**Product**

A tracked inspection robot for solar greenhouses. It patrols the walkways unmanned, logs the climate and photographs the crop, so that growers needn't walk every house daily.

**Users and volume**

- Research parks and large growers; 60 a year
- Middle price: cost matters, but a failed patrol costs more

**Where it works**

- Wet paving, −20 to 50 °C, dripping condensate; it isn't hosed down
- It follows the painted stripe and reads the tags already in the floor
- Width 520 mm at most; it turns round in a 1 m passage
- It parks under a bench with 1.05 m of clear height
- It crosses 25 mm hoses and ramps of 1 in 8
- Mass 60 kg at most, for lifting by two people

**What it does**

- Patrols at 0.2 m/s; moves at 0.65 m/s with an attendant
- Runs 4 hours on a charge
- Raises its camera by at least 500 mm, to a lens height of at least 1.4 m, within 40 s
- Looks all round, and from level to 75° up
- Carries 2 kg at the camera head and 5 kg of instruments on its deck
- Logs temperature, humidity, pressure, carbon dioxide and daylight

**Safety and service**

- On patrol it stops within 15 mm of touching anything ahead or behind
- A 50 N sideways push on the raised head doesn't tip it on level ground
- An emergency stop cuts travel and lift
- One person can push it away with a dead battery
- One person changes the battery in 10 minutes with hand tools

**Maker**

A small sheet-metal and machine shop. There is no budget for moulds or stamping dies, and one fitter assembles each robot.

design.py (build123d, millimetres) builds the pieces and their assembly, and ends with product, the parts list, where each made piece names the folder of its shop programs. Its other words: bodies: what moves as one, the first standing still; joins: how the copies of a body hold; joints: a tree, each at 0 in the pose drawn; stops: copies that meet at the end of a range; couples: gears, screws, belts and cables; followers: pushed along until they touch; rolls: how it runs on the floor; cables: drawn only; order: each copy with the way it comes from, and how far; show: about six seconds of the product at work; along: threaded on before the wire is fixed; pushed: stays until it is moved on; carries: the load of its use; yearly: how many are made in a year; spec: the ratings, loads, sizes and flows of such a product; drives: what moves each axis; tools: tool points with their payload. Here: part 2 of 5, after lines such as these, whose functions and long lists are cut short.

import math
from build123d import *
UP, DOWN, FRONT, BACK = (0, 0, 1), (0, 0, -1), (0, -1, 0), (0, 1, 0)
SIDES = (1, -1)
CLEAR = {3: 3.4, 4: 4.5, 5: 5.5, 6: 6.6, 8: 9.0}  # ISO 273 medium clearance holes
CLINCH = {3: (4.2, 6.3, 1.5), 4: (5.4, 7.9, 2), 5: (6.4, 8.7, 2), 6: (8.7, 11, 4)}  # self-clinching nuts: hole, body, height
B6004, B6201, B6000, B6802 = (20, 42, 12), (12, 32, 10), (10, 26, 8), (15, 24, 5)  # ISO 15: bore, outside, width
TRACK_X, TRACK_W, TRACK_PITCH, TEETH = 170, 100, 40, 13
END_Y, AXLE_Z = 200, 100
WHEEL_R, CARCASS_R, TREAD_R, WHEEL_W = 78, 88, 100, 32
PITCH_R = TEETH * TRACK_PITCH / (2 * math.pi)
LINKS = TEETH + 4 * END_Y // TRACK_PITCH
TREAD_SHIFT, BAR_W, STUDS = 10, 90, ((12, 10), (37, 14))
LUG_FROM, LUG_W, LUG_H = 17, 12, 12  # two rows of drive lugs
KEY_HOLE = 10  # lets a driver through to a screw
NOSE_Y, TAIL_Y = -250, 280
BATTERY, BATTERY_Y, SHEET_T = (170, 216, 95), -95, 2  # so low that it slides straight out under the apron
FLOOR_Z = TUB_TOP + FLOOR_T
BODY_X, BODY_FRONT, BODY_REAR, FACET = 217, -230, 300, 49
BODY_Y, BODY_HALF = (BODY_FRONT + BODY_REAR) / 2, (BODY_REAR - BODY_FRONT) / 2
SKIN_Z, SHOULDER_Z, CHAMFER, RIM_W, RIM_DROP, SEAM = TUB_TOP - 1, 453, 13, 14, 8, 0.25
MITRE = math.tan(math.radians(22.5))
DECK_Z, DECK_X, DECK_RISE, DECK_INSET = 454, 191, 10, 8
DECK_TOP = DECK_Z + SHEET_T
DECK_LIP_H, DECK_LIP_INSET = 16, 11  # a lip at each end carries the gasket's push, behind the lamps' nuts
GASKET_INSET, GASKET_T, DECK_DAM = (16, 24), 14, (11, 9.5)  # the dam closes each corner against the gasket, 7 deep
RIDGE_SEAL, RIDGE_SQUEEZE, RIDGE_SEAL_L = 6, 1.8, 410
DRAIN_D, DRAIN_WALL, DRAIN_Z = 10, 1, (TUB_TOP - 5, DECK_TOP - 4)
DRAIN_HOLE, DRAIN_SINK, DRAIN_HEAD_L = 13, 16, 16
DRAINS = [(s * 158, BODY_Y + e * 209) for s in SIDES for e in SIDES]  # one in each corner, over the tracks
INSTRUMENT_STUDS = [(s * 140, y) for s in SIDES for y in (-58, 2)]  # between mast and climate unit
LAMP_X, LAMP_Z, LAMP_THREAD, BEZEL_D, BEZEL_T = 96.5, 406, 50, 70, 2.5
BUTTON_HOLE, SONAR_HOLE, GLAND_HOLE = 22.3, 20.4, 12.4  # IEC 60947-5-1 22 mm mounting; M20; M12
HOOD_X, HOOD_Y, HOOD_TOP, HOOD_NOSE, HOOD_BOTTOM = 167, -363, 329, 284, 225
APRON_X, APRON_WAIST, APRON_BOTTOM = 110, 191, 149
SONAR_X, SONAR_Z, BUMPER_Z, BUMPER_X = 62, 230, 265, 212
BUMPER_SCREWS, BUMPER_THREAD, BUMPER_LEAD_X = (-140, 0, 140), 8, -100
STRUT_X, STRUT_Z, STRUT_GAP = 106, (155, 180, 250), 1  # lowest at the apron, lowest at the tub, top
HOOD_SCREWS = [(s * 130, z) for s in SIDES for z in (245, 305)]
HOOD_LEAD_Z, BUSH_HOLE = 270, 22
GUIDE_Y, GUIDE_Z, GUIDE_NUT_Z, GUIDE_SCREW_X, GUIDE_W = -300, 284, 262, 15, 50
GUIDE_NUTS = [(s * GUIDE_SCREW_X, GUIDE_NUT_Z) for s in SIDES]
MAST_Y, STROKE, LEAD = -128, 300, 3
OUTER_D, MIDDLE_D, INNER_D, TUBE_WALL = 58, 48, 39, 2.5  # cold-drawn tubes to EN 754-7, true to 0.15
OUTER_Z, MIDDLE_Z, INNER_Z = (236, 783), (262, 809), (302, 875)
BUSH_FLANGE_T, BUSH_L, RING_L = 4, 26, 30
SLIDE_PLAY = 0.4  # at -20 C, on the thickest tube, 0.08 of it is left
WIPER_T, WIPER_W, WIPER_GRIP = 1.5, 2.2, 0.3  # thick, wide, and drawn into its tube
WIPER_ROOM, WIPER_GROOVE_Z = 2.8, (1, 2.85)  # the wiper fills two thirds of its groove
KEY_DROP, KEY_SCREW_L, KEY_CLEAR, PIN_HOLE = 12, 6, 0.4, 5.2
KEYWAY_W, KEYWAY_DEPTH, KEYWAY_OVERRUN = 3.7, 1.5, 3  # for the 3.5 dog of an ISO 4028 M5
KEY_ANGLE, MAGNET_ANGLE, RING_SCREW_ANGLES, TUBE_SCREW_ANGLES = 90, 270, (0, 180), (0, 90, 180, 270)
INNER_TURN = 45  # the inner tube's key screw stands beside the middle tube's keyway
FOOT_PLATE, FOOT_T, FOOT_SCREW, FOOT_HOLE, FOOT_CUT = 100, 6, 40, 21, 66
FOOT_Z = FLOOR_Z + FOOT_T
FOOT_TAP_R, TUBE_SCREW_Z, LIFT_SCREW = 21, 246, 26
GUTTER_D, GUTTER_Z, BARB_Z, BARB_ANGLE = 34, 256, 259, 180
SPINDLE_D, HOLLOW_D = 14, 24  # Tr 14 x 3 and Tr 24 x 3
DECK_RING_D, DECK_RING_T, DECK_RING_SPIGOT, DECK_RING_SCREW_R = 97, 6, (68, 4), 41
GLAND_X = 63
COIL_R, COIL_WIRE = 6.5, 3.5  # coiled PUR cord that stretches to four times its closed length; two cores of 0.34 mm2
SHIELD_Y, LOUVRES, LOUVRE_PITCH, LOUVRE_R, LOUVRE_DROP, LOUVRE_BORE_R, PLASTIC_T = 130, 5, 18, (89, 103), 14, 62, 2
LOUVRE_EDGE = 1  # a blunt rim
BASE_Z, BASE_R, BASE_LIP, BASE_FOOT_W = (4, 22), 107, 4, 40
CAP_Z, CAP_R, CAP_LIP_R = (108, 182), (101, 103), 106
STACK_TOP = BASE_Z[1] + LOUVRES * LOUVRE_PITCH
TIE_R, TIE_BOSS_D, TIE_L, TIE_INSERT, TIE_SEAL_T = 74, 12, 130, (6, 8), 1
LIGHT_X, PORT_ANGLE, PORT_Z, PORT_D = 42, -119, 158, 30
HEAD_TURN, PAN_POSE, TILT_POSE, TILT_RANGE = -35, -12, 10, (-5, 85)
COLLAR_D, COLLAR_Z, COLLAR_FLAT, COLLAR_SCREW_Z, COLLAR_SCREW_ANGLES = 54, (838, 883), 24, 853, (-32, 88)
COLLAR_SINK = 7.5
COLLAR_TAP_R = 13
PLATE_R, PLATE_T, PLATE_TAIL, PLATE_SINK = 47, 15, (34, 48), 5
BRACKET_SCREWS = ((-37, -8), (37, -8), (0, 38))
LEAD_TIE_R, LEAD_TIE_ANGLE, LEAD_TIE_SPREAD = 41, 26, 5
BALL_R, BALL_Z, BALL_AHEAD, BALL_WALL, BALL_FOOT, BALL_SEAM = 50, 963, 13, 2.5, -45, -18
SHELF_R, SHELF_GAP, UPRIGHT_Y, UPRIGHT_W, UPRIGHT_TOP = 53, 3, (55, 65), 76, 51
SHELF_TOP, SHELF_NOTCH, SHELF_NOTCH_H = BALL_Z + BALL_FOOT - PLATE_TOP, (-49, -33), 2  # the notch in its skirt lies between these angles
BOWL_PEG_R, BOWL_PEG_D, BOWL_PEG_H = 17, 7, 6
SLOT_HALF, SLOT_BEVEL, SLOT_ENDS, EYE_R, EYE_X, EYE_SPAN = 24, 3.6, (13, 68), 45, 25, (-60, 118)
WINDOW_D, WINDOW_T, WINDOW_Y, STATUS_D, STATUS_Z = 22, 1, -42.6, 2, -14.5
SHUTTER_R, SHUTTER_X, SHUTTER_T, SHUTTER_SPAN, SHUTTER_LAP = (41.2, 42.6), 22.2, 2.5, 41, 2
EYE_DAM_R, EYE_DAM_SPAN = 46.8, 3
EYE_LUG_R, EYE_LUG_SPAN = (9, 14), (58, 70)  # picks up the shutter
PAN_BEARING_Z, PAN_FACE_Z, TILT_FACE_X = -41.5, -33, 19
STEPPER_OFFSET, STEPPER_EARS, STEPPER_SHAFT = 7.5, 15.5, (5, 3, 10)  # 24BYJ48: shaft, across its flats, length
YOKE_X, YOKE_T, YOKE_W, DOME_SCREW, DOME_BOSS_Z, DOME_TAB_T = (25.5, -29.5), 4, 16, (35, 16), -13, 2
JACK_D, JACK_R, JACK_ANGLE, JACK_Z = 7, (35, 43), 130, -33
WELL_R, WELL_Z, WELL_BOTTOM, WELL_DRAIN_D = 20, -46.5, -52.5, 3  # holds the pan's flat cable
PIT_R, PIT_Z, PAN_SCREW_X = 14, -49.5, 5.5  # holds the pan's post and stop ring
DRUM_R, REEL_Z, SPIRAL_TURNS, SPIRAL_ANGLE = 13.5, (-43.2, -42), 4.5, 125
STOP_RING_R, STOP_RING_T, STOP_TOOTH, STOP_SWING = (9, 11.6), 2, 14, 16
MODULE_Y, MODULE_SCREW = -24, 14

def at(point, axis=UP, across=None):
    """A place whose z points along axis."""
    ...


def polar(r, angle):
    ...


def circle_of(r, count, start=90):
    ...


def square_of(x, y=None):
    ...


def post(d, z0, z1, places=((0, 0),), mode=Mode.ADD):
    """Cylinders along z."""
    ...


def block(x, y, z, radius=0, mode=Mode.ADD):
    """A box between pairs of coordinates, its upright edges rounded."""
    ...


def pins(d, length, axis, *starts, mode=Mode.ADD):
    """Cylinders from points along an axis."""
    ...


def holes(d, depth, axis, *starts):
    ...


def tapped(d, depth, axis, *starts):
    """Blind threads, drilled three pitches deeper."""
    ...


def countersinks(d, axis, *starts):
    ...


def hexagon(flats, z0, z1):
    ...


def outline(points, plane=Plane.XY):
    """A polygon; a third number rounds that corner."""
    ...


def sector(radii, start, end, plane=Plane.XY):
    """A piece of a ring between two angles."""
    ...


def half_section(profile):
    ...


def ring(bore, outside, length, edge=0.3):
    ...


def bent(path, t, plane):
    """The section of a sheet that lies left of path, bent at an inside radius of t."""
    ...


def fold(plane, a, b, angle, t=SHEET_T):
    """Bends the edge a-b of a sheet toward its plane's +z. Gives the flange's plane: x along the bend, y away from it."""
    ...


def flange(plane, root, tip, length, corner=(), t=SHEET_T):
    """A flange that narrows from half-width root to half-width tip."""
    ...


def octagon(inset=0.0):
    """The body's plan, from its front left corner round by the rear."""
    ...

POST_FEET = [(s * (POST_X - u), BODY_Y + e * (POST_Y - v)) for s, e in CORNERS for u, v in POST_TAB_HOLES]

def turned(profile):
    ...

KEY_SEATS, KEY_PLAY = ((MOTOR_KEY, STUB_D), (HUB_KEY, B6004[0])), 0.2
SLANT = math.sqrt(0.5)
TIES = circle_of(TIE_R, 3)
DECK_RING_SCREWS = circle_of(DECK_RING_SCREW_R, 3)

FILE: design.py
def make_deck():
    """A shallow tray between its own two flanges and the covers' gaskets, under which its ends are folded down; a tube in each corner drains it."""
    x, half = DECK_X - SHEET_T * MITRE, BODY_HALF - FACET - CHAMFER
    corner, front = octagon(DECK_INSET)[0]
    start, root, tip = front + x - corner, half + DECK_DAM[0], half + DECK_RISE * MITRE
    end = [(root, 0), (root, DECK_DAM[1]), (tip, DECK_DAM[1]), (tip, DECK_RISE / SLANT - SHEET_T * MITRE)]
    lip_y = BODY_HALF - DECK_LIP_INSET - 2 * SHEET_T
    lip_x, top = corner + BODY_Y - lip_y - front, Plane((0, BODY_Y, SHEET_T), x_dir=(1, 0, 0), z_dir=DOWN)
    with BuildPart() as deck:
        right = [(lip_x, BODY_Y - lip_y), (x, start), (x, 2 * BODY_Y - start), (lip_x, BODY_Y + lip_y)]
        extrude(outline(right + [(-a, b) for a, b in right[::-1]]), SHEET_T)
        for s in SIDES:
            edge = fold(Plane.XY, (s * x, BODY_Y + s * root), (s * x, BODY_Y - s * root), 45)
            extrude(outline(end + [(-u, v) for u, v in end[::-1]], edge), SHEET_T)
            lip = fold(top, (-s * lip_x, s * lip_y), (s * lip_x, s * lip_y), 90)
            flange(lip, lip_x, lip_x, DECK_LIP_H - 2 * SHEET_T, (4,))
        post(4, 0, SHEET_T, POST_FEET + INSTRUMENT_STUDS, Mode.SUBTRACT)
        post(DECK_RING_SPIGOT[0] + 0.6, 0, SHEET_T, [(0, MAST_Y)], Mode.SUBTRACT)
        post(CLEAR[4], 0, SHEET_T, [(u, MAST_Y + v) for u, v in DECK_RING_SCREWS], Mode.SUBTRACT)
        post(GLAND_HOLE, 0, SHEET_T, [(GLAND_X, MAST_Y), (0, SHIELD_Y)], Mode.SUBTRACT)
        post(CLEAR[5], 0, SHEET_T, [(u, SHIELD_Y + v) for u, v in TIES], Mode.SUBTRACT)
        post(DRAIN_HOLE, 0, SHEET_T, DRAINS, Mode.SUBTRACT)
        with Locations(*[at((u, v, SHEET_T), DOWN) for u, v in DRAINS]):
            Cone(DRAIN_SINK / 2, DRAIN_HOLE / 2, (DRAIN_SINK - DRAIN_HOLE) / 2, align=(Align.CENTER, Align.CENTER, Align.MIN), mode=Mode.SUBTRACT)
    return deck.part


DRAIN_BORE, DRAIN_NECK, DRAIN_SEAT = DRAIN_D - 2 * DRAIN_WALL, DRAIN_HOLE - 0.2, DRAIN_Z[1] - DECK_TOP
DRAIN_HEAD = [
    (DRAIN_D + 0.1, -DRAIN_HEAD_L, 0.3), (DRAIN_NECK, -DRAIN_HEAD_L, 0.4), (DRAIN_NECK, (DRAIN_NECK - DRAIN_SINK) / 2), (DRAIN_SINK - 0.6, -0.3), (DRAIN_SINK - 0.6, 0),
    (DRAIN_BORE, 0, 0.5), (DRAIN_BORE, DRAIN_SEAT), (DRAIN_D + 0.1, DRAIN_SEAT),
]


def make_drain_head():
    """Hangs flush in the deck's countersink, and carries the drain tube."""
    return turned(DRAIN_HEAD)


def make_drain_tube():
    with BuildPart() as tube:
        post(DRAIN_D, *DRAIN_Z)
        post(DRAIN_BORE, *DRAIN_Z, mode=Mode.SUBTRACT)
    return tube.part


def make_hood():
    """Shades the guidance camera. Its back lies on the front cover; its apron carries the bumper and two ultrasonic heads."""
    with BuildPart() as hood:
        path = [(BODY_FRONT, HOOD_BOTTOM), (BODY_FRONT, HOOD_TOP), (HOOD_Y, HOOD_NOSE), (HOOD_Y, APRON_BOTTOM)]
        extrude(bent(path, SHEET_T, Plane.YZ), HOOD_X, both=True)
        for s in SIDES:
            waste = [(HOOD_X, HOOD_BOTTOM), (APRON_X, APRON_WAIST, 12), (APRON_X, APRON_BOTTOM + 5), (APRON_X - 5, APRON_BOTTOM), (HOOD_X, APRON_BOTTOM)]
            extrude(outline([(s * x, *rest) for x, *rest in waste], Plane.XZ.offset(-HOOD_Y)), -SHEET_T, mode=Mode.SUBTRACT)
        holes(SONAR_HOLE, SHEET_T, BACK, *[(s * SONAR_X, HOOD_Y, SONAR_Z) for s in SIDES])
        holes(CLEAR[4], SHEET_T, BACK, *[(x, HOOD_Y, BUMPER_Z) for x in BUMPER_SCREWS])
        holes(CLEAR[6], SHEET_T, BACK, (BUMPER_LEAD_X, HOOD_Y, BUMPER_Z))
        holes(CLINCH[4][0], SHEET_T, FRONT, *[(x, BODY_FRONT, z) for x, z in HOOD_SCREWS])
        holes(BUSH_HOLE + 2, SHEET_T, FRONT, *[(s * SONAR_X, BODY_FRONT, HOOD_LEAD_Z) for s in SIDES])
        holes(CLEAR[4], SHEET_T, FRONT, *[(x, BODY_FRONT, z) for x, z in GUIDE_NUTS])
        holes(KEY_HOLE, SHEET_T, FRONT, *[(x, BODY_FRONT, BUMPER_Z) for x in BUMPER_SCREWS])  # for the screwdriver
    return hood.part


def make_hood_cheek():
    slope = (HOOD_TOP - HOOD_NOSE) / (BODY_FRONT - HOOD_Y)
    back, front = BODY_FRONT - SHEET_T, HOOD_Y + SHEET_T
    roof = lambda y: HOOD_NOSE + (y - HOOD_Y) * slope - SHEET_T * math.hypot(1, slope)
    with BuildPart() as cheek:
        extrude(outline([(front, HOOD_BOTTOM), (back, HOOD_BOTTOM), (back, roof(back), SHEET_T + 0.5), (front, roof(front), SHEET_T + 0.5)], Plane.YZ), SHEET_T)
    return cheek.part


def make_hood_strut():
    """Stiffens the apron's edge, and passes a push on it to the tub's nose."""
    back, front, nose, (low, heel, top) = BODY_FRONT - SHEET_T, HOOD_Y + SHEET_T, NOSE_Y - STRUT_GAP, STRUT_Z
    with BuildPart() as strut:
        extrude(outline([(front, low), (nose, heel, 3), (nose, HOOD_BOTTOM + 1, 1), (back, HOOD_BOTTOM + 1), (back, top), (front, top)], Plane.YZ), SHEET_T)
    return strut.part


def make_guide_bracket():
    back = BODY_FRONT - SHEET_T
    with BuildPart() as bracket:
        extrude(bent([(back, GUIDE_NUT_Z - 10), (back, GUIDE_Z), (GUIDE_Y - 20, GUIDE_Z)], SHEET_T, Plane.YZ), GUIDE_W / 2, both=True)
        holes(CLINCH[4][0], SHEET_T, FRONT, *[(x, back, z) for x, z in GUIDE_NUTS])
        with BuildSketch(Plane.XY.offset(GUIDE_Z)):
            with Locations(*[(s * GUIDE_SCREW_X, GUIDE_Y) for s in SIDES]):
                SlotCenterToCenter(14, CLEAR[3], rotation=90)
        extrude(amount=-SHEET_T, mode=Mode.SUBTRACT)
    return bracket.part


LAMP_BEZEL = [(LAMP_THREAD + 0.5, 0), (BEZEL_D, 0), (BEZEL_D, BEZEL_T, 1.2), (LAMP_THREAD + 0.5, BEZEL_T, 0.3)]


def make_lamp_bezel():
    return turned(LAMP_BEZEL)


# Mast. Its pieces stand on their own z at their height above the floor, with the mast down.

OUTER_KEY_Z, MIDDLE_KEY_Z = OUTER_Z[1] - KEY_DROP, MIDDLE_Z[1] - KEY_DROP


def radial(r, angle, z):
    """A point at radius r, and the way out from the axis there."""
    return (*polar(r, angle), z), (*polar(1, angle), 0)


def radial_holes(d, r, depth, z, angles):
    for angle in angles:
        point, out = radial(r, angle, z)
        holes(d, depth, -Vector(out), point)


def keyway_ends(mouth, top):
    """It outruns the stroke, so that the lead screws' stops end the lift, and not the key; at the tube's top it is open, for the wiper's tongue."""
    return mouth - KEY_DROP - STROKE - KEYWAY_OVERRUN, top + KEYWAY_W


MIDDLE_KEYWAY, INNER_KEYWAY = keyway_ends(OUTER_Z[1], MIDDLE_Z[1]), keyway_ends(MIDDLE_Z[1], INNER_Z[1])


def keyway(d, ends, width=KEYWAY_W, depth=KEYWAY_DEPTH):
    with BuildSketch(Plane((0, d / 2, sum(ends) / 2), x_dir=UP, z_dir=FRONT)) as slot:
        SlotCenterToCenter(ends[1] - ends[0], width)
    extrude(slot.sketch, depth, mode=Mode.SUBTRACT)


def make_outer_tube():
    with BuildPart() as tube:
        post(OUTER_D, *OUTER_Z)
        post(OUTER_D - 2 * TUBE_WALL, *OUTER_Z, mode=Mode.SUBTRACT)
        radial_holes(CLEAR[5], OUTER_D / 2, 5, TUBE_SCREW_Z, TUBE_SCREW_ANGLES)
        radial_holes(5, OUTER_D / 2, 5, OUTER_KEY_Z, [KEY_ANGLE])
        radial_holes(5, OUTER_D / 2, 5, BARB_Z, [BARB_ANGLE])
    return tube.part


def make_middle_tube():
    with BuildPart() as tube:
        post(MIDDLE_D, *MIDDLE_Z)
        post(MIDDLE_D - 2 * TUBE_WALL, *MIDDLE_Z, mode=Mode.SUBTRACT)
        keyway(MIDDLE_D, MIDDLE_KEYWAY)
        radial_holes(PIN_HOLE, MIDDLE_D / 2, 5, MIDDLE_Z[0] + RING_L / 2, RING_SCREW_ANGLES)
        radial_holes(5, MIDDLE_D / 2, 5, MIDDLE_KEY_Z, [KEY_ANGLE + INNER_TURN])
    return tube.part


def make_inner_tube():
    with BuildPart() as tube:
        post(INNER_D, *INNER_Z)
        post(INNER_D - 2 * TUBE_WALL, *INNER_Z, mode=Mode.SUBTRACT)
        keyway(INNER_D, INNER_KEYWAY)
        radial_holes(PIN_HOLE, INNER_D / 2, 5, INNER_Z[0] + RING_L / 2, RING_SCREW_ANGLES)
    return tube.part


def bush_profile(outside, inside):
    """Lines a tube's mouth from z = 0 down; a groove in its flange holds the wiper."""
    seat, bore = outside - 2 * TUBE_WALL - 0.2, inside + SLIDE_PLAY
    return [(bore, -BUSH_L, 0.4), (seat, -BUSH_L, 0.6), (seat, 0), (outside - 1, 0), (outside - 1, BUSH_FLANGE_T, 1), (bore, BUSH_FLANGE_T)]


OUTER_BUSH, MIDDLE_BUSH = bush_profile(OUTER_D, MIDDLE_D), bush_profile(MIDDLE_D, INNER_D)
MIDDLE_RING = ring(MIDDLE_D + 0.2, OUTER_D - 2 * TUBE_WALL - SLIDE_PLAY, RING_L, 0.4)
INNER_RING = ring(INNER_D + 0.2, MIDDLE_D - 2 * TUBE_WALL - SLIDE_PLAY, RING_L, 0.4)
MAGNET_HOLE = 6.1  # the magnet is shut in between two tubes


def make_outer_bush():
    with BuildPart() as bush:
        revolve(half_section(OUTER_BUSH), Axis.Z)
        post(MIDDLE_D + 2 * WIPER_ROOM, *WIPER_GROOVE_Z, mode=Mode.SUBTRACT)
        radial_holes(PIN_HOLE, OUTER_D / 2, 8, -KEY_DROP, [KEY_ANGLE])
    return bush.part


def make_middle_bush():
    with BuildPart() as bush:
        revolve(half_section(MIDDLE_BUSH), Axis.Z)
        post(INNER_D + 2 * WIPER_ROOM, *WIPER_GROOVE_Z, mode=Mode.SUBTRACT)
        radial_holes(PIN_HOLE, MIDDLE_D / 2, 8, -KEY_DROP, [KEY_ANGLE])
    return bush.part


def wiper(d):
    """A rubber ring that floats in its groove and hugs the tube by its own stretch alone, with some 2 N of drag; its tongue runs in the keyway."""
    with BuildPart() as seal:
        with BuildSketch():
            Circle(d / 2 - WIPER_GRIP + WIPER_W)
            Circle(d / 2 - WIPER_GRIP, mode=Mode.SUBTRACT)
            with Locations((0, d / 2 - KEYWAY_DEPTH)):
                Rectangle(KEYWAY_W - 0.1, WIPER_W, align=(Align.CENTER, Align.MIN))
        extrude(amount=WIPER_T)
    return seal.part


def make_outer_wiper():
    return wiper(MIDDLE_D)


def make_middle_wiper():
    return wiper(INNER_D)


def make_middle_guide_ring():
    with BuildPart() as guide:
        revolve(half_section(MIDDLE_RING), Axis.Z)
        radial_holes(PIN_HOLE, OUTER_D / 2, 8, RING_L / 2, RING_SCREW_ANGLES)
        radial_holes(MAGNET_HOLE, OUTER_D / 2, 8, RING_L / 2, [MAGNET_ANGLE])
    return guide.part


def make_inner_guide_ring():
    with BuildPart() as guide:
        revolve(half_section(INNER_RING), Axis.Z)
        radial_holes(PIN_HOLE, MIDDLE_D / 2, 8, RING_L / 2, RING_SCREW_ANGLES)
    return guide.part


FOOT_SPIGOT_D, FOOT_TAPS, FOOT_TAP_DEPTH, TUBE_THREAD = OUTER_D - 2 * TUBE_WALL - 0.2, circle_of(FOOT_TAP_R, 4, 45), 12, 9.5
MAST_FOOT = [
    (B6000[1], FOOT_Z, 0.5), (OUTER_D, FOOT_Z, 0.5), (OUTER_D, OUTER_Z[0]), (FOOT_SPIGOT_D, OUTER_Z[0]), (FOOT_SPIGOT_D, GUTTER_Z, 1), (GUTTER_D, GUTTER_Z), (GUTTER_D, MIDDLE_Z[0], 0.5),
    (FOOT_HOLE, MIDDLE_Z[0], 0.5), (FOOT_HOLE, FOOT_Z + B6000[2] + 0.1), (B6000[1], FOOT_Z + B6000[2] + 0.1),
]


def make_mast_foot():
    """What runs down inside the tubes gathers round its boss, clear of the bearing, and leaves by the hose."""
    with BuildPart() as foot:
        revolve(half_section(MAST_FOOT), Axis.Z)
        tapped(4, FOOT_TAP_DEPTH, UP, *[(x, y, FOOT_Z) for x, y in FOOT_TAPS])
        for angle in TUBE_SCREW_ANGLES:
            point, out = radial(FOOT_SPIGOT_D / 2, angle, TUBE_SCREW_Z)
            tapped(5, TUBE_THREAD, -Vector(out), point)
    return foot.part


def make_foot_plate():
    with BuildPart() as plate:
        block((-FOOT_PLATE / 2, FOOT_PLATE / 2), (-FOOT_PLATE / 2, FOOT_PLATE / 2), (0, FOOT_T), 6)
        post(FOOT_HOLE, 0, FOOT_T, mode=Mode.SUBTRACT)
        post(CLEAR[6], 0, FOOT_T, square_of(FOOT_SCREW), Mode.SUBTRACT)
        post(CLEAR[4], 0, FOOT_T, square_of(LIFT_SCREW) + FOOT_TAPS, Mode.SUBTRACT)
        countersinks(4, UP, *[(x, y, 0) for x, y in FOOT_TAPS])
    return plate.part


DECK_RING = [
    (OUTER_D + 0.5, -DECK_RING_SPIGOT[1], 0.5), (DECK_RING_SPIGOT[0], -DECK_RING_SPIGOT[1], 0.5), (DECK_RING_SPIGOT[0], 0),
    (DECK_RING_D, 0), (DECK_RING_D, DECK_RING_T, 1), (OUTER_D + 0.5, DECK_RING_T, 0.5),
]
SEAL_GROOVE = (OUTER_D + 3.3, 0, 2.65)  # for an O-ring of 2 mm cord: diameter, from, to


def make_deck_ring():
    with BuildPart() as collar:
        revolve(half_section(DECK_RING), Axis.Z)
        post(*SEAL_GROOVE, mode=Mode.SUBTRACT)
        post(4, 0, DECK_RING_T, DECK_RING_SCREWS, Mode.SUBTRACT)
    return collar.part


# Lift drive, all. The spindle lifts the carrier nut, and by its keyway turns the hollow spindle, which stands in the carrier and lifts the top nut.
# Both threads run greased in bronze, and lock themselves.

THRUST_Z, NEEDLE_BEARING, SNAP_RING = INNER_Z[0] - 12, (15, 28, 4), (30, 31.2, 1.5)  # AXK 1528 with its washers; bore, groove, thickness
HUB_FLANGE_Z, SPIGOT_D, SPIGOT_L, PRESS = THRUST_Z + 5, 17.5, 20, 0.04
HUB_TOP, TOP_NUT_L, STOP_PIN = HUB_FLANGE_Z + SPIGOT_L, 30, (4, 30)
SPINDLE_TOP, STOP_PIN_Z = HUB_TOP + STROKE, INNER_Z[0] + TOP_NUT_L + STROKE + STOP_PIN[0] / 2
HOLLOW_Z, HOLLOW_WALL = (HUB_FLANGE_Z, STOP_PIN_Z + 8), 3.5
LINER_D, LINER_Z = 22, (MIDDLE_Z[0] + 0.5, THRUST_Z - 7)
SPINDLE_KEY, SPINDLE_KEY_Z, SPINDLE_KEYWAY = (4, 14), HUB_FLANGE_Z + SPIGOT_L / 2, (4.1, 2.7)  # DIN 6885 A 4 x 4 x 14; the keyway's width and depth
SPINDLE_KEYWAY_Z = (HUB_FLANGE_Z, SPINDLE_TOP + SPINDLE_KEYWAY[0])
MOTOR_END, MOTOR_END_Z = (8, 7), (FLOOR_Z - 24, FLOOR_Z + 1)  # the lift motor's bore: diameter, and over its flat
SPINDLE_GROOVE = (9.6, FOOT_Z - 1.1, FOOT_Z)  # DIN 471, 10 x 1
SPINDLE_SHOULDER_Z, SPINDLE_THREAD_Z, COLLAR_THREAD = FOOT_Z + B6000[2], MIDDLE_Z[0] - 8, 11
SPINDLE_BLANK_D = SPINDLE_D - LEAD / 2  # the thread is rolled up from its pitch diameter
CARRIER_D, TOP_NUT_D, CARRIER_FLAT = MIDDLE_D - 2 * TUBE_WALL - 0.2, INNER_D - 2 * TUBE_WALL - 0.2, 1.5
SNAP_GROOVE = (SNAP_RING[1], HUB_FLANGE_Z + 0.2, HUB_FLANGE_Z + 1.8)

LIFT_SPINDLE = [
    (0, MOTOR_END_Z[0]), (MOTOR_END[0] - 0.03, MOTOR_END_Z[0], 0.6), (MOTOR_END[0] - 0.03, MOTOR_END_Z[1]), (B6000[0] + 0.01, MOTOR_END_Z[1], 0.5),
    (B6000[0] + 0.01, SPINDLE_SHOULDER_Z), (SPINDLE_BLANK_D, SPINDLE_SHOULDER_Z, 0.2), (SPINDLE_BLANK_D, SPINDLE_THREAD_Z), (SPINDLE_D, SPINDLE_THREAD_Z),
    (SPINDLE_D, SPINDLE_TOP, 1), (0, SPINDLE_TOP),
]
CARRIER_NUT = [
    (LINER_D, MIDDLE_Z[0], 0.5), (CARRIER_D, MIDDLE_Z[0], 0.5), (CARRIER_D, INNER_Z[0], 1), (SNAP_RING[0], INNER_Z[0], 0.8), (SNAP_RING[0], THRUST_Z - 1), (NEEDLE_BEARING[1] + 0.3, THRUST_Z - 1),
    (NEEDLE_BEARING[1] + 0.3, THRUST_Z - NEEDLE_BEARING[2]), (SPINDLE_D + 1, THRUST_Z - NEEDLE_BEARING[2]), (SPINDLE_D + 1, LINER_Z[1]), (LINER_D, LINER_Z[1]),
]
NUT_LINER = [(SPINDLE_D, LINER_Z[0], 0.5), (LINER_D + PRESS, LINER_Z[0], 0.3), (LINER_D + PRESS, LINER_Z[1], 0.8), (SPINDLE_D, LINER_Z[1], 0.5)]
SPINDLE_HUB = [
    (SPINDLE_D + 0.1, THRUST_Z, 0.5), (SNAP_RING[0] - 0.2, THRUST_Z, 0.5), (SNAP_RING[0] - 0.2, HUB_FLANGE_Z, 0.2), (SPIGOT_D + PRESS, HUB_FLANGE_Z),
    (SPIGOT_D + PRESS, HUB_TOP, 0.4), (SPINDLE_D + 0.1, HUB_TOP, 0.2),
]
HOLLOW_BORE = HOLLOW_D - 2 * HOLLOW_WALL
HOLLOW_SPINDLE = [
    (SPIGOT_D, HOLLOW_Z[0], 0.5), (HOLLOW_D, HOLLOW_Z[0]), (HOLLOW_D, HOLLOW_Z[1], 1), (HOLLOW_BORE, HOLLOW_Z[1]), (HOLLOW_BORE, HUB_TOP + 2), (SPIGOT_D, HUB_TOP + 1),
]
TOP_NUT = [(HOLLOW_D, INNER_Z[0], 0.5), (TOP_NUT_D, INNER_Z[0], 0.3), (TOP_NUT_D, INNER_Z[0] + TOP_NUT_L, 1), (HOLLOW_D, INNER_Z[0] + TOP_NUT_L, 0.5)]
SPINDLE_COLLAR = ring(CLEAR[4], HOLLOW_BORE - 0.6, 4, 0.2)


def make_lift_spindle():
    with BuildPart() as spindle:
        revolve(half_section(LIFT_SPINDLE), Axis.Z)
        post(SPINDLE_D, *SPINDLE_GROOVE[1:], mode=Mode.SUBTRACT)
        post(*SPINDLE_GROOVE)
        block((-SPINDLE_D / 2, SPINDLE_D / 2), (MOTOR_END[1] - MOTOR_END[0] / 2 - 0.03, SPINDLE_D / 2), MOTOR_END_Z, mode=Mode.SUBTRACT)
        keyway(SPINDLE_D, SPINDLE_KEYWAY_Z, *SPINDLE_KEYWAY)
        tapped(4, COLLAR_THREAD, DOWN, (0, 0, SPINDLE_TOP))
    return spindle.part


def make_carrier_nut():
    """Carries the middle tube. Its flat lets water by."""
    with BuildPart() as carrier:
        revolve(half_section(CARRIER_NUT), Axis.Z)
        post(*SNAP_GROOVE, mode=Mode.SUBTRACT)
        block((-CARRIER_D / 2, CARRIER_D / 2), (CARRIER_D / 2 - CARRIER_FLAT, CARRIER_D), (MIDDLE_Z[0], INNER_Z[0]), mode=Mode.SUBTRACT)
        radial_holes(5, CARRIER_D / 2, (CARRIER_D - LINER_D) / 2 + 1, MIDDLE_Z[0] + RING_L / 2, RING_SCREW_ANGLES)
    return carrier.part


def make_nut_liner():
    return turned(NUT_LINER)


def make_spindle_hub():
    """Slides on the spindle. Its window holds the key, which the hollow spindle covers."""
    with BuildPart() as hub:
        revolve(half_section(SPINDLE_HUB), Axis.Z)
        half = (SPINDLE_KEY[1] + KEY_PLAY - SPINDLE_KEY[0]) / 2
        keyway(SPIGOT_D + PRESS, (SPINDLE_KEY_Z - half, SPINDLE_KEY_Z + half), SPINDLE_KEY[0], SPINDLE_KEY[0])
    return hub.part


def make_hollow_spindle():
    with BuildPart() as spindle:
        revolve(half_section(HOLLOW_SPINDLE), Axis.Z)
        holes(STOP_PIN[0], HOLLOW_D, (1, 0, 0), (-HOLLOW_D / 2, 0, STOP_PIN_Z))
    return spindle.part


def make_top_nut():
    with BuildPart() as nut:
        revolve(half_section(TOP_NUT), Axis.Z)
        radial_holes(5, TOP_NUT_D / 2, (TOP_NUT_D - HOLLOW_D) / 2 + 1, INNER_Z[0] + RING_L / 2, RING_SCREW_ANGLES)
    return nut.part


def make_spindle_collar():
    """Ends the lower stage's stroke."""
    return turned(SPINDLE_COLLAR)


# Climate unit


def make_louvre():
    """Its top is at z = 0; three bosses stand on the louvre below."""
    top, tip, slant = 2 * LOUVRE_R[0], 2 * LOUVRE_R[1], 2 * PLASTIC_T / SLANT
    with BuildPart() as louvre:
        revolve(half_section([(2 * LOUVRE_BORE_R, 0), (top, 0), (tip, -LOUVRE_DROP), (tip, -LOUVRE_DROP - LOUVRE_EDGE), (tip - slant + 2 * LOUVRE_EDGE, -LOUVRE_DROP - LOUVRE_EDGE), (top - slant + 2 * PLASTIC_T, -PLASTIC_T), (2 * LOUVRE_BORE_R, -PLASTIC_T)]), Axis.Z)
        post(TIE_BOSS_D, -LOUVRE_PITCH, 0, TIES)
        post(CLEAR[5], -LOUVRE_PITCH, 0, TIES, Mode.SUBTRACT)
    return louvre.part


def make_shield_base():
    low, high, top, tip, floor = BASE_Z[0], BASE_Z[1], 2 * (BASE_R - LOUVRE_DROP), 2 * BASE_R, BASE_Z[1] - 3
    with BuildPart() as base:
        with BuildSketch():
            with PolarLocations(BASE_R, len(TIES), 90):
                Rectangle(20, BASE_FOOT_W)
            Circle(BASE_R, mode=Mode.INTERSECT)
            Circle(BASE_R - PLASTIC_T, mode=Mode.SUBTRACT)
        extrude(amount=low)
        revolve(half_section([(SONAR_HOLE, high), (top, high), (tip, low + BASE_LIP), (tip, low), (tip - 4, low), (tip - 4, low + BASE_LIP - 1), (top - 2, floor - 1), (top - 4, floor), (SONAR_HOLE, floor)]), Axis.Z)
        post(TIE_BOSS_D + 4, 0, high, TIES)
        post(CLEAR[5], 0, high, TIES, Mode.SUBTRACT)
    return base.part


PORT_R = CAP_R[0] + (CAP_R[1] - CAP_R[0]) * (CAP_Z[1] - PORT_Z) / (CAP_Z[1] - CAP_Z[0])


def make_shield_cap():
    low, high, roof = CAP_Z[0], CAP_Z[1], CAP_Z[1] - 3
    with BuildPart() as cap:
        revolve(half_section([(0, high), (2 * CAP_R[0], high, 2), (2 * CAP_R[1], low + 5), (2 * CAP_LIP_R, low + 2), (2 * CAP_LIP_R, low), (2 * (CAP_R[1] - PLASTIC_T), low), (2 * (CAP_R[0] - PLASTIC_T), roof, 2), (0, roof)]), Axis.Z)
        post(TIE_BOSS_D, STACK_TOP, high, TIES)
        holes(TIE_INSERT[0], TIE_INSERT[1] + 3, UP, *[(x, y, STACK_TOP) for x, y in TIES])
        holes(SONAR_HOLE, 3, DOWN, (LIGHT_X, 0, high))
        radial_holes(PORT_D - 5.6, PORT_R + 3, 10, PORT_Z, [PORT_ANGLE])
    return cap.part


# Head

COLLAR = [(INNER_D + 0.2, COLLAR_Z[0], 0.6), (COLLAR_D, COLLAR_Z[0], 0.5), (COLLAR_D, COLLAR_Z[1], 0.5), (12, COLLAR_Z[1], 0.5), (12, INNER_Z[1]), (INNER_D + 0.2, INNER_Z[1])]
COLLAR_TAPS = circle_of(COLLAR_TAP_R, 3)

def make_head_collar():
    with BuildPart() as collar:
        revolve(half_section(COLLAR), Axis.Z)
        block((-COLLAR_D / 2, COLLAR_D / 2), (-COLLAR_D, -COLLAR_FLAT), COLLAR_Z, mode=Mode.SUBTRACT)
        post(4, INNER_Z[1], COLLAR_Z[1], COLLAR_TAPS, Mode.SUBTRACT)
        radial_holes(5, COLLAR_D / 2, 10, COLLAR_SCREW_Z, COLLAR_SCREW_ANGLES)
        with Locations(*[at(*radial(COLLAR_D / 2, angle, COLLAR_SCREW_Z)) for angle in COLLAR_SCREW_ANGLES]):
            Cone(5 / 2, COLLAR_SINK / 2, (COLLAR_SINK - 5) / 2, align=(Align.CENTER, Align.CENTER, Align.MAX), mode=Mode.SUBTRACT)
    return collar.part


COUNTERBORE_D, LEAD_TIE_HOLE = 8, 3.2
LEAD_TIE_HOLES = [polar(LEAD_TIE_R, LEAD_TIE_ANGLE + e * LEAD_TIE_SPREAD) for e in SIDES]


def head_plate_outline():
    with BuildSketch() as plan:
        Circle(PLATE_R)
        with Locations((0, PLATE_TAIL[1] / 2)):
            RectangleRounded(2 * PLATE_TAIL[0], PLATE_TAIL[1], 3)
        fillet([v for v in plan.vertices() if abs(math.hypot(v.X, v.Y) - PLATE_R) < 0.01 and v.Y > 1], 8)
    return plan.sketch


def make_head_plate():
    with BuildPart() as plate:
        extrude(head_plate_outline(), PLATE_T)
        post(CLEAR[4], 0, PLATE_T, [*COLLAR_TAPS, *BRACKET_SCREWS], Mode.SUBTRACT)
        post(COUNTERBORE_D, PLATE_T - PLATE_SINK, PLATE_T, COLLAR_TAPS, Mode.SUBTRACT)
        post(COUNTERBORE_D, 0, PLATE_SINK, BRACKET_SCREWS, Mode.SUBTRACT)
        post(LEAD_TIE_HOLE, 0, PLATE_T, LEAD_TIE_HOLES, Mode.SUBTRACT)
    return plate.part


BOWL_PEGS, BALL_FOOT_R = circle_of(BOWL_PEG_R, 3, 270), math.sqrt(BALL_R**2 - BALL_FOOT**2)


def make_camera_bracket():
    """A round shelf with an upright wall plate. Its origin lies on the head plate, under the ball, whose well drains through it."""
    feet, seat = [(x, y + BALL_AHEAD) for x, y in BRACKET_SCREWS], SHELF_TOP + WELL_BOTTOM - BALL_FOOT
    cup = seat - BOWL_PEG_H - 0.3
    with BuildPart() as bracket:
        with BuildSketch(Plane.XY.offset(SHELF_GAP)) as plan:
            Circle(SHELF_R)
            with Locations((0, UPRIGHT_Y[1] / 2)):
                Rectangle(UPRIGHT_W, UPRIGHT_Y[1])
        extrude(amount=SHELF_TOP - SHELF_GAP)
        fillet(bracket.edges().filter_by(GeomType.CIRCLE), 2)
        upright = [(-UPRIGHT_W / 2, SHELF_GAP), (UPRIGHT_W / 2, SHELF_GAP), (UPRIGHT_W / 2 - 2, UPRIGHT_TOP, 9), (2 - UPRIGHT_W / 2, UPRIGHT_TOP, 9)]
        extrude(outline(upright, Plane.XZ.offset(-UPRIGHT_Y[1])), UPRIGHT_Y[1] - UPRIGHT_Y[0])
        with BuildSketch(Plane.XZ.offset(-UPRIGHT_Y[0])):
            with Locations((0, (SHELF_TOP + UPRIGHT_TOP) / 2)):
                RectangleRounded(UPRIGHT_W - 12, UPRIGHT_TOP - SHELF_TOP - 6, 6)
        extrude(amount=-2, mode=Mode.SUBTRACT)
        holes(CLEAR[5], 10, BACK, *[(s * 19, UPRIGHT_Y[0], SHELF_TOP + 12) for s in SIDES])
        post(2 * (SHELF_R - 3), 0, SHELF_TOP - 2.5, mode=Mode.SUBTRACT)
        extrude(sector((SHELF_R - 4, SHELF_R + 1), *SHELF_NOTCH), SHELF_GAP + SHELF_NOTCH_H, mode=Mode.SUBTRACT)
        post(11, 0, SHELF_TOP - 2, feet)
        post(5, 0, 10, feet, Mode.SUBTRACT)
        post(2 * BALL_FOOT_R + 5, seat - 2.5, SHELF_TOP)
        post(2 * BALL_FOOT_R + 1, seat, SHELF_TOP, mode=Mode.SUBTRACT)
        post(2 * WELL_R - 2, 0, seat, mode=Mode.SUBTRACT)
        post(BOWL_PEG_D + 4, cup - 2, seat, BOWL_PEGS)
        post(BOWL_PEG_D + 0.8, cup, seat, BOWL_PEGS, Mode.SUBTRACT)
        post(3.7, cup - 2, seat, BOWL_PEGS, Mode.SUBTRACT)
    return bracket.part


# Ball camera. Its pieces have their origin at the ball's centre


PAN_TURN, POST_TOP, BOWL_FLOOR = PAN_POSE - HEAD_TURN, PAN_BEARING_Z + B6802[2], BALL_FOOT + BALL_WALL
SHAFT_HOLE = (STEPPER_SHAFT[1] + 0.02, STEPPER_SHAFT[0] + 0.02)  # broached: across the tilt shaft's flats, and along them
PAN_SLOT_W, PAN_SLOT_L, PAN_SLOT_DEPTH = STEPPER_SHAFT[1] + 0.06, 4.2, 7.5
PAN_POST_D, PAN_POST_Z, PAN_THREAD, PAN_SEAT_D = 17.5, PIT_Z - 1, 7, B6802[1] + 0.06  # the seat has room for retaining compound
PAN_SCREWS = [(s * PAN_SCREW_X, 0) for s in SIDES]
STOP_RING_TOP, TAB_Z = PIT_Z + STOP_RING_T, PIT_Z + 0.5


def make_camera_bowl():
    """Whatever gets into the ball runs down into the well, 5 mm under the pan bearing, and out through its floor."""
    jack, out = radial(JACK_R[1] - 1, JACK_ANGLE, JACK_Z)
    swing = STOP_TOOTH / 2 + STOP_SWING
    with BuildPart() as bowl:
        Sphere(BALL_R)
        pins(JACK_D + 4, 15, -Vector(out), jack)
        Sphere(BALL_R - BALL_WALL, mode=Mode.SUBTRACT)
        post(3 * BALL_R, BALL_FOOT, BALL_SEAM - 0.3, mode=Mode.INTERSECT)
        post(2 * BALL_FOOT_R, WELL_BOTTOM, BOWL_FLOOR)
        post(2 * WELL_R, WELL_Z, BOWL_FLOOR, mode=Mode.SUBTRACT)
        post(2 * PIT_R, PIT_Z, WELL_Z, mode=Mode.SUBTRACT)
        post(PAN_POST_D + 0.4, PAN_POST_Z, PIT_Z, mode=Mode.SUBTRACT)
        post(CLEAR[3], WELL_BOTTOM, PIT_Z, circle_of(PAN_SCREW_X, 2, PAN_TURN), Mode.SUBTRACT)
        extrude(sector((STOP_RING_R[1] - 1, PIT_R), PAN_TURN + 90 - swing, PAN_TURN + 90 + swing, Plane.XY.offset(WELL_BOTTOM)), PIT_Z - WELL_BOTTOM, mode=Mode.SUBTRACT)
        post(WELL_DRAIN_D, WELL_BOTTOM, WELL_Z, circle_of(BOWL_PEG_R, 3), Mode.SUBTRACT)
        post(BOWL_PEG_D, WELL_BOTTOM - BOWL_PEG_H, WELL_BOTTOM, BOWL_PEGS)
        post(2.3, WELL_BOTTOM - BOWL_PEG_H, PIT_Z, BOWL_PEGS, Mode.SUBTRACT)
        holes(JACK_D + 0.3, 14, -Vector(out), jack)
        radial_holes(2, BALL_R, 15, BALL_SEAM - 6, [270 + PAN_TURN + 6])  # microphone
    return bowl.part


PAN_POST = [
    (0, PAN_POST_Z), (PAN_POST_D, PAN_POST_Z, 0.4), (PAN_POST_D, STOP_RING_TOP + 0.4), (21, STOP_RING_TOP + 0.4, 0.3), (21, PAN_BEARING_Z - 1, 0.3), (PAN_POST_D, PAN_BEARING_Z - 1),
    (PAN_POST_D, PAN_BEARING_Z), (B6802[0] + 0.01, PAN_BEARING_Z), (B6802[0] + 0.01, POST_TOP, 0.5), (0, POST_TOP),
]


def make_pan_post():
    """Carries the pan bearing and holds the pan motor's shaft by its flats. With its two screws out, all that pans lifts off the bowl."""
    with BuildPart() as stub:
        revolve(half_section(PAN_POST), Axis.Z)
        with BuildSketch(Plane.XY.offset(POST_TOP)):
            SlotCenterToCenter(PAN_SLOT_L, PAN_SLOT_W, rotation=90)
        extrude(amount=-PAN_SLOT_DEPTH, mode=Mode.SUBTRACT)
        tapped(3, PAN_THREAD, UP, *[(x, y, PAN_POST_Z) for x, y in PAN_SCREWS])
    return stub.part


def make_pan_stop_ring():
    """The yoke's tab pushes its tooth to either end of the bowl's slot, so that the pan stops just past a full turn."""
    with BuildPart() as stop:
        post(2 * STOP_RING_R[1], PIT_Z, STOP_RING_TOP)
        post(2 * STOP_RING_R[0], PIT_Z, STOP_RING_TOP, mode=Mode.SUBTRACT)
        extrude(sector((STOP_RING_R[1] - 0.6, DRUM_R), 90 - STOP_TOOTH / 2, 90 + STOP_TOOTH / 2, Plane.XY.offset(STOP_RING_TOP)), WELL_BOTTOM + 0.5 - STOP_RING_TOP)
    return stop.part


def slot_wedge(half_angle):
    """All that is seen from the centre within half_angle of the lens's path."""
    near, wide = polar(1, half_angle)
    sweep = (SLOT_ENDS[1] - SLOT_ENDS[0]) / 2
    edge = [(sweep, a) for a in (0, 30, 60)] + [(sweep * f, 90) for f in (1, 0.55, 0, -0.55, -1)] + [(-sweep, a) for a in (120, 150)]
    rays = [Vector(*polar(wide, 90 - a), near).rotate(Axis.X, -along) for along, a in edge]
    rays += [Vector(-r.X, -r.Y, r.Z) for r in rays]
    middle = Plane((0, 0, 0), x_dir=(1, 0, 0), z_dir=(0, *polar(1, 180 - SLOT_ENDS[0] - sweep)))
    return Solid.make_loft([middle * Wire([Edge.make_spline([r * (h / r.Z) for r in rays], periodic=True)]) for h in (12, BALL_R + 5)], ruled=True)


def ball_shell(outside, inside, low):
    """A hollow ball from the height low upward."""
    with BuildPart() as shell:
        with BuildSketch(Plane.YZ):
            Circle(outside)
            Circle(inside, mode=Mode.SUBTRACT)
            with Locations((0, low)):
                Rectangle(2 * outside, 2 * outside, align=(Align.MIN, Align.MIN), mode=Mode.INTERSECT)
        revolve(axis=Axis.Z)
    return shell.part


DOME_SCREWS = [(s * DOME_SCREW[0], DOME_SCREW[1]) for s in SIDES]


def make_camera_dome():
    with BuildPart() as dome:
        add(ball_shell(BALL_R, BALL_R - BALL_WALL, BALL_SEAM + 0.3))
        add(ball_shell(BALL_R - 1, EYE_R + 0.6, BALL_SEAM + 1) & slot_wedge(SLOT_HALF + 7))
        add(slot_wedge(SLOT_HALF), mode=Mode.SUBTRACT)
        chamfer([edge for edge in dome.edges(Select.LAST) if all(abs((edge @ f).length - BALL_R) < 0.01 for f in (0, 0.5)) and edge.geom_type != GeomType.CIRCLE], SLOT_BEVEL)
        post(2 * EYE_R + 0.8, BALL_SEAM, 0, mode=Mode.SUBTRACT)
        post(7, DOME_BOSS_Z, 26, DOME_SCREWS)
        holes(1.8, 9, UP, *[(x, y, DOME_BOSS_Z) for x, y in DOME_SCREWS])
    return dome.part


PAN_EARS = [(s * STEPPER_EARS, STEPPER_OFFSET) for s in SIDES]
PIVOT_D = (8, 5)


def make_camera_yoke():
    """Carries both steppers' reactions: the pan motor stands on its hub, the tilt motor's shaft is keyed in one arm.
    The eye finds its home on the lug in front, the yoke its own by the tab under its drum. The flange roofs the flat cable."""
    foot, stop = PAN_FACE_Z - 3, [polar(r, 180 - TILT_RANGE[0] - EYE_SPAN[0]) for r in (EYE_R - 7, EYE_R - 0.3)]
    with BuildPart() as yoke:
        post(B6802[1] + 5, REEL_Z[1], PAN_FACE_Z)
        post(2 * WELL_R - 2, *REEL_Z)
        post(2 * DRUM_R, WELL_Z + 0.3, REEL_Z[0])
        extrude(sector((PAN_SEAT_D / 2, DRUM_R), 270 - STOP_TOOTH / 2, 270 + STOP_TOOTH / 2, Plane.XY.offset(TAB_Z)), REEL_Z[0] - TAB_Z)
        extrude(sector((DRUM_R + 1, DRUM_R + 3), SPIRAL_ANGLE - 20, SPIRAL_ANGLE, Plane.XY.offset(REEL_Z[0])), REEL_Z[1] - REEL_Z[0], mode=Mode.SUBTRACT)
        post(6, PAN_FACE_Z - 7, PAN_FACE_Z, PAN_EARS)
        extrude(outline(stop + [(-13, z) for _, z in stop[::-1]], Plane.YZ), 4, both=True)
        for s, x in zip(SIDES, YOKE_X):
            out = x + s * YOKE_T
            arm = [(s * 13, foot), (s * 25, foot), (out, PAN_FACE_Z + 5), (out, 0), (x, 0), (x, PAN_FACE_Z + 7), (s * 22, PAN_FACE_Z), (s * 13, PAN_FACE_Z)]
            extrude(outline(arm, Plane.XZ), YOKE_W / 2, both=True)
            pins(YOKE_W, YOKE_T, (s, 0, 0), (x, 0, 0))
            block((x, s * (DOME_SCREW[0] + 3.5)), (0, DOME_SCREW[1] + 3.5), (DOME_BOSS_Z - DOME_TAB_T, DOME_BOSS_Z), 3)
        post(PAN_SEAT_D, PIT_Z, POST_TOP, mode=Mode.SUBTRACT)
        post(21, POST_TOP, POST_TOP + 1.5, mode=Mode.SUBTRACT)
        post(9.4, POST_TOP, PAN_FACE_Z, mode=Mode.SUBTRACT)
        post(1.8, PAN_FACE_Z - 7, PAN_FACE_Z, PAN_EARS, Mode.SUBTRACT)
        post(2.6, DOME_BOSS_Z - DOME_TAB_T, DOME_BOSS_Z, DOME_SCREWS, Mode.SUBTRACT)
        block((YOKE_X[0], YOKE_X[0] + YOKE_T), *[(-size / 2, size / 2) for size in SHAFT_HOLE], mode=Mode.SUBTRACT)
        holes(PIVOT_D[0] + 0.2, YOKE_T, (-1, 0, 0), (YOKE_X[1], 0, 0))
    return yoke.part


TILT_EARS = [(e * STEPPER_EARS, STEPPER_OFFSET) for e in SIDES]
MODULE_SCREWS = [(s * MODULE_SCREW, 0) for s in SIDES]


def make_camera_eye():
    """A slice of a ball between two cheeks. The lens looks along -y, through a window.
    A dam along its rear edge turns what drips through the slot aside, to the cheeks and past the motors."""
    rear_edge = Plane((0, 0, 0), x_dir=(1, 0, 0), z_dir=(0, *polar(1, 270 - EYE_SPAN[1])))
    with BuildPart() as eye:
        with BuildSketch(rear_edge):
            with BuildLine():
                for r, x in ((EYE_R, EYE_X), (EYE_R - 2, EYE_X - 2.5)):
                    edge = math.sqrt(r * r - x * x)
                    ThreePointArc((-x, edge), (0, r), (x, edge))
                    for s in SIDES:
                        Line((s * x, edge), (s * x, 3))
                for s in SIDES:
                    Line((s * EYE_X, 3), (s * (EYE_X - 2.5), 3))
            make_face()
        revolve(axis=Axis.X, revolution_arc=EYE_SPAN[1] - EYE_SPAN[0])
        with BuildSketch(rear_edge):
            Circle(EYE_DAM_R)
            Circle(EYE_R - 1, mode=Mode.SUBTRACT)
            Rectangle(2 * EYE_X, EYE_DAM_R + 1, align=(Align.CENTER, Align.MIN), mode=Mode.INTERSECT)
        revolve(axis=Axis.X, revolution_arc=EYE_DAM_SPAN)
        pins(5.5, 17.5, FRONT, *[(x, MODULE_Y, z) for x, z in MODULE_SCREWS])
        pins(25, 1.7, FRONT, (0, 3.7 - EYE_R, 0))
        pins(14, 2.5, (1, 0, 0), (-EYE_X, 0, 0))
        extrude(sector(EYE_LUG_R, *[180 - angle for angle in EYE_LUG_SPAN[::-1]], Plane.YZ.offset(-EYE_X)), EYE_X - SHUTTER_X + SHUTTER_T)
        with BuildSketch(Plane.YZ.offset(TILT_FACE_X)):
            Circle(7.5)
            with Locations((0, STEPPER_OFFSET)):
                SlotCenterToCenter(2 * STEPPER_EARS, 8)
        extrude(amount=EYE_X - TILT_FACE_X)
        holes(9.4, EYE_X - TILT_FACE_X, (1, 0, 0), (TILT_FACE_X, 0, 0))
        holes(1.8, EYE_X - TILT_FACE_X, (1, 0, 0), *[(TILT_FACE_X, y, z) for y, z in TILT_EARS])
        holes(PIVOT_D[1] + 0.3, 2.5, (1, 0, 0), (-EYE_X, 0, 0))
        holes(7, 2.5, (1, 0, 0), (-EYE_X, *TILT_EARS[1]))  # for the screwdriver
        holes(1.8, 7, FRONT, *[(x, MODULE_Y, z) for x, z in MODULE_SCREWS])
        holes(14.6, EYE_R, FRONT, (0, 0, 0))
        holes(WINDOW_D, 2, FRONT, (0, WINDOW_Y, 0))
        holes(STATUS_D, EYE_R, FRONT, (0, 0, STATUS_Z))
    return eye.part


SHUTTER_REST = TILT_RANGE[0] + EYE_SPAN[0]
SHUTTER_PICK_UP = SHUTTER_REST + SHUTTER_SPAN - SHUTTER_LAP - EYE_SPAN[0]  # the tilt from which it follows the eye


def make_eye_shutter():
    """Lies inside the eye, on the yoke's lug. As the eye rises, its finger is picked up, and it closes the foot of the slot; the lens's boss pushes it back."""
    top, finger = SHUTTER_REST + SHUTTER_SPAN, EYE_LUG_SPAN[1] + SHUTTER_PICK_UP
    cheek, rim_r = SHUTTER_T - SHUTTER_X, lambda r, x: math.sqrt(r * r - x * x)
    with BuildPart() as shutter:
        with BuildSketch(Plane((0, 0, 0), x_dir=(1, 0, 0), z_dir=(0, *polar(1, 270 - top)))):
            with BuildLine():
                inner, outer = (ThreePointArc((x, rim_r(r, x)), (0, r), (SHUTTER_X, rim_r(r, SHUTTER_X))) for r, x in zip(SHUTTER_R, (cheek, -SHUTTER_X)))
                Line(inner @ 1, outer @ 1)
                Polyline(inner @ 0, (cheek, 4), (-SHUTTER_X, 4), outer @ 0)
            make_face()
        revolve(axis=Axis.X, revolution_arc=SHUTTER_SPAN)
        extrude(sector((4, EYE_LUG_R[1]), 160 - finger, 180 - finger, Plane.YZ.offset(-SHUTTER_X)), SHUTTER_T)
        pins(12, SHUTTER_T, (1, 0, 0), (-SHUTTER_X, 0, 0))
        holes(PIVOT_D[1] + 0.3, SHUTTER_T, (1, 0, 0), (-SHUTTER_X, 0, 0))
    return shutter.part


PIVOT_SHOULDER = YOKE_T - EYE_X - YOKE_X[1] - 0.3
TILT_PIVOT = [(0, -1), (10, -1, 0.3), (10, 0), (PIVOT_D[0], 0), (PIVOT_D[0], PIVOT_SHOULDER, 0.3), (PIVOT_D[1], PIVOT_SHOULDER), (PIVOT_D[1], PIVOT_SHOULDER + 6.5, 0.5), (0, PIVOT_SHOULDER + 6.5)]


def make_tilt_pivot():
    return turned(TILT_PIVOT)


# Standard parts


def make_screw(kind, d, length):
    """Cap (ISO 4762), button (ISO 7380), countersunk (ISO 10642) and set screws (ISO 4026; with a dog, ISO 4028), and pan-head tapping screws."""
    shank = [(0, -length), (d, -length, 0.12 * d)]
    if kind == "dog":
        shank = [(0, -length), (0.7 * d, -length), (0.7 * d, 0.3 * d - length), (d, 0.3 * d - length, 0.08 * d)]
    if kind == "cap":
        head, top = {3: 5.5, 4: 7, 5: 8.5, 6: 10, 8: 13}[d], d
        profile = [(d, 0), (head, 0), (head, top, 0.1 * d), (0, top)]
    elif kind == "button":
        head, top = {3: 5.7, 4: 7.6, 5: 9.5, 6: 10.5}[d], 0.55 * d
        profile = [(d, 0), (head, 0), (head, 0.15 * top), (0.9 * head, 0.4 * top), (0.7 * head, 0.75 * top), (0.45 * head, top), (0, top)]
    elif kind == "tapping":
        head, top = 1.9 * d, 0.83 * d
        shank, profile = [(0, -length), (0.2 * d, -length), (d, 0.8 * d - length)], [(d, 0), (head, 0), (head, top, 0.3 * d), (0, top)]
    else:
        top, profile = 0, [(d, -0.62 * d), (2.24 * d, 0), (0, 0)] if kind == "countersunk" else [(d, 0), (0, 0)]
    with BuildPart() as screw:
        revolve(half_section(shank + profile), Axis.Z)
        with BuildSketch(Plane.XY.offset(top)):
            RegularPolygon(d * (0.4 if kind == "cap" else 0.25), 6, major_radius=False)
        extrude(amount=-0.4 * d, mode=Mode.SUBTRACT)
    return screw.part


def make_nut(d, flats, height, insert=0.0):
    with BuildPart() as nut:
        hexagon(flats, 0, height)
        post(flats - 0.6, 0, height + insert)
        post(d, 0, height + insert, mode=Mode.SUBTRACT)
    return nut.part


def make_ring(bore, outside, z0, z1):
    """Washers, inserts, standoffs, rods and studs."""
    return turned([(bore, z0), (outside, z0), (outside, z1), (bore, z1)])


def make_clinch_nut(d):
    hole, body, height = CLINCH[d]
    return turned([(d, -0.9), (hole, -0.9), (hole, 0), (body, 0), (body, height), (d, height)])


def make_bearing(size):
    """Its inner and its outer ring."""
    bore, outside, width = size
    parting = bore + 0.32 * (outside - bore)
    return make_ring(bore, parting, 0, width), make_ring(parting + 0.6, outside, 0, width)


def make_circlip(bore, outside, t):
    with BuildPart() as clip:
        post(outside, 0, t)
        post(bore, 0, t, mode=Mode.SUBTRACT)
        block((-outside / 10, outside / 10), (0, outside), (0, t), mode=Mode.SUBTRACT)
    return clip.part


def make_shaft_seal():
    return turned([(25, 0.5), (25, 2), (29, 5.5), (40, 5.5), (40, 0), (42, 0), (42, 7), (27, 7), (26, 3)][::-1])


def make_o_ring():
    with BuildPart() as seal:
        Torus(OUTER_D / 2 + 0.9, 1)
    return seal.part


def make_key(width, length):
    with BuildPart() as key:
        with BuildSketch(Plane((0, 0, 0), x_dir=UP, z_dir=BACK)):
            SlotOverall(length, width)
        extrude(amount=width)
    return key.part


def make_gland():
    with BuildPart() as gland:
        revolve(half_section([(5, -8), (12, -8), (12, 5.5), (16.7, 5.5), (16.7, 16), (15.9, 17), (12, 22), (5, 22)]), Axis.Z)
        hexagon(15, 0, 3.5)
        post(5, -8, 22, mode=Mode.SUBTRACT)
    return gland.part


def make_snap_bush():
    return turned([(18, -6), (BUSH_HOLE, -6, 0.6), (BUSH_HOLE, 0), (25, 0), (25, 1.6, 0.6), (18, 1.6, 0.6)])


def make_deck_gasket():
    """Sponge strip under a cover's rim, at its free height: the deck squeezes it by over two fifths.
    Its ends are mitred with the rim, and skived so that they climb the deck's dams under the same squeeze."""
    sides, head = [], DECK_X + SHOULDER_Z + CHAMFER - SHEET_T - DECK_TOP + 0.5
    for inset in GASKET_INSET:
        half = [(x, y - BODY_FRONT) for x, y in octagon(inset)[:2]]
        sides.append([(-u, v) for u, v in half[::-1]] + half)
    with BuildPart() as gasket:
        extrude(outline(sides[0] + sides[1][::-1]), GASKET_T)
        extrude(outline([(-DECK_X, 0), (DECK_X, 0), (head, GASKET_T), (-head, GASKET_T)], Plane.XZ), -2 * FACET, mode=Mode.INTERSECT)
    return gasket.part


def make_ridge_seal():
    """Sponge strip under a flange of the deck; the side panel's shoulder squeezes it."""
    with BuildPart() as strip:
        block((0, RIDGE_SEAL), (-RIDGE_SEAL_L / 2, RIDGE_SEAL_L / 2), (RIDGE_SQUEEZE - RIDGE_SEAL, RIDGE_SQUEEZE))
    return strip.part


def make_lead_tie():
    """Goes through the head plate and round the coiled lead, whose pull it takes."""
    with BuildPart() as tie:
        with BuildSketch(Plane.YZ):
            with Locations((0, (PLATE_T - COIL_WIRE) / 2)):
                RectangleRounded(8.4, PLATE_T + COIL_WIRE + 2, 1)
                Rectangle(6.4, PLATE_T + COIL_WIRE, mode=Mode.SUBTRACT)
        extrude(amount=1.25, both=True)
    return tie.part


# Bought units. Panel parts look along +z from the panel's outer face.


def track_place(s):
    """The place at s along the track's pitch line, from its rear end; its y points out of the loop."""
    s = (s + TEETH * TRACK_PITCH / 4) % (LINKS * TRACK_PITCH)
    half = LINKS * TRACK_PITCH / 2
    flip, s = (180, s - half) if s >= half else (0, s)
    turn = min(s / PITCH_R, math.pi)
    return Rot(0, 0, flip) * Pos(END_Y - (s - turn * PITCH_R), 0) * Rot(0, 0, 180 + math.degrees(turn))


def make_track():
    def row(root, tip, r0, r1, shift):
        block_shape = outline([(-root / 2, r0), (root / 2, r0), (tip / 2, r1), (-tip / 2, r1)])
        with BuildSketch(Plane.YZ) as blocks:
            with Locations(*[track_place(k * TRACK_PITCH + shift) for k in range(LINKS)]):
                add(block_shape)
        return blocks.sketch

    ridge_r, between = CARCASS_R + 5, TREAD_SHIFT + TRACK_PITCH / 2
    bars, ridges = row(11, 6, CARCASS_R - 1, TREAD_R, TREAD_SHIFT), row(17, 14, CARCASS_R - 1, ridge_r, between)
    studs, lugs = row(12, 10, ridge_r - 1, TREAD_R - 0.2, between), row(17, 9, WHEEL_R + 1, WHEEL_R - LUG_H, 0)
    bands = [(bars, 0, BAR_W), (ridges, 0, TRACK_W - 6)] + [(lugs, s * (LUG_FROM + LUG_W / 2), LUG_W) for s in SIDES]
    bands += [(studs, s * x, width) for s in SIDES for x, width in STUDS]
    blocks = [Solid.extrude(face.moved(Pos(x - width / 2, 0, 0)), (width, 0, 0)) for shapes, x, width in bands for face in shapes.faces()]
    with BuildPart() as track:
        with BuildSketch(Plane.YZ):
            SlotCenterToCenter(2 * END_Y, 2 * CARCASS_R)
            SlotCenterToCenter(2 * END_Y, 2 * WHEEL_R, mode=Mode.SUBTRACT)
        extrude(amount=TRACK_W / 2, both=True)
        add(blocks, clean=False)
    return track.part


MOTOR_AXIS, MOTOR_LEAD_Y, BRAKE_LEVER_Y, BRAKE_LEVER_L = -38, -140, -130, 48
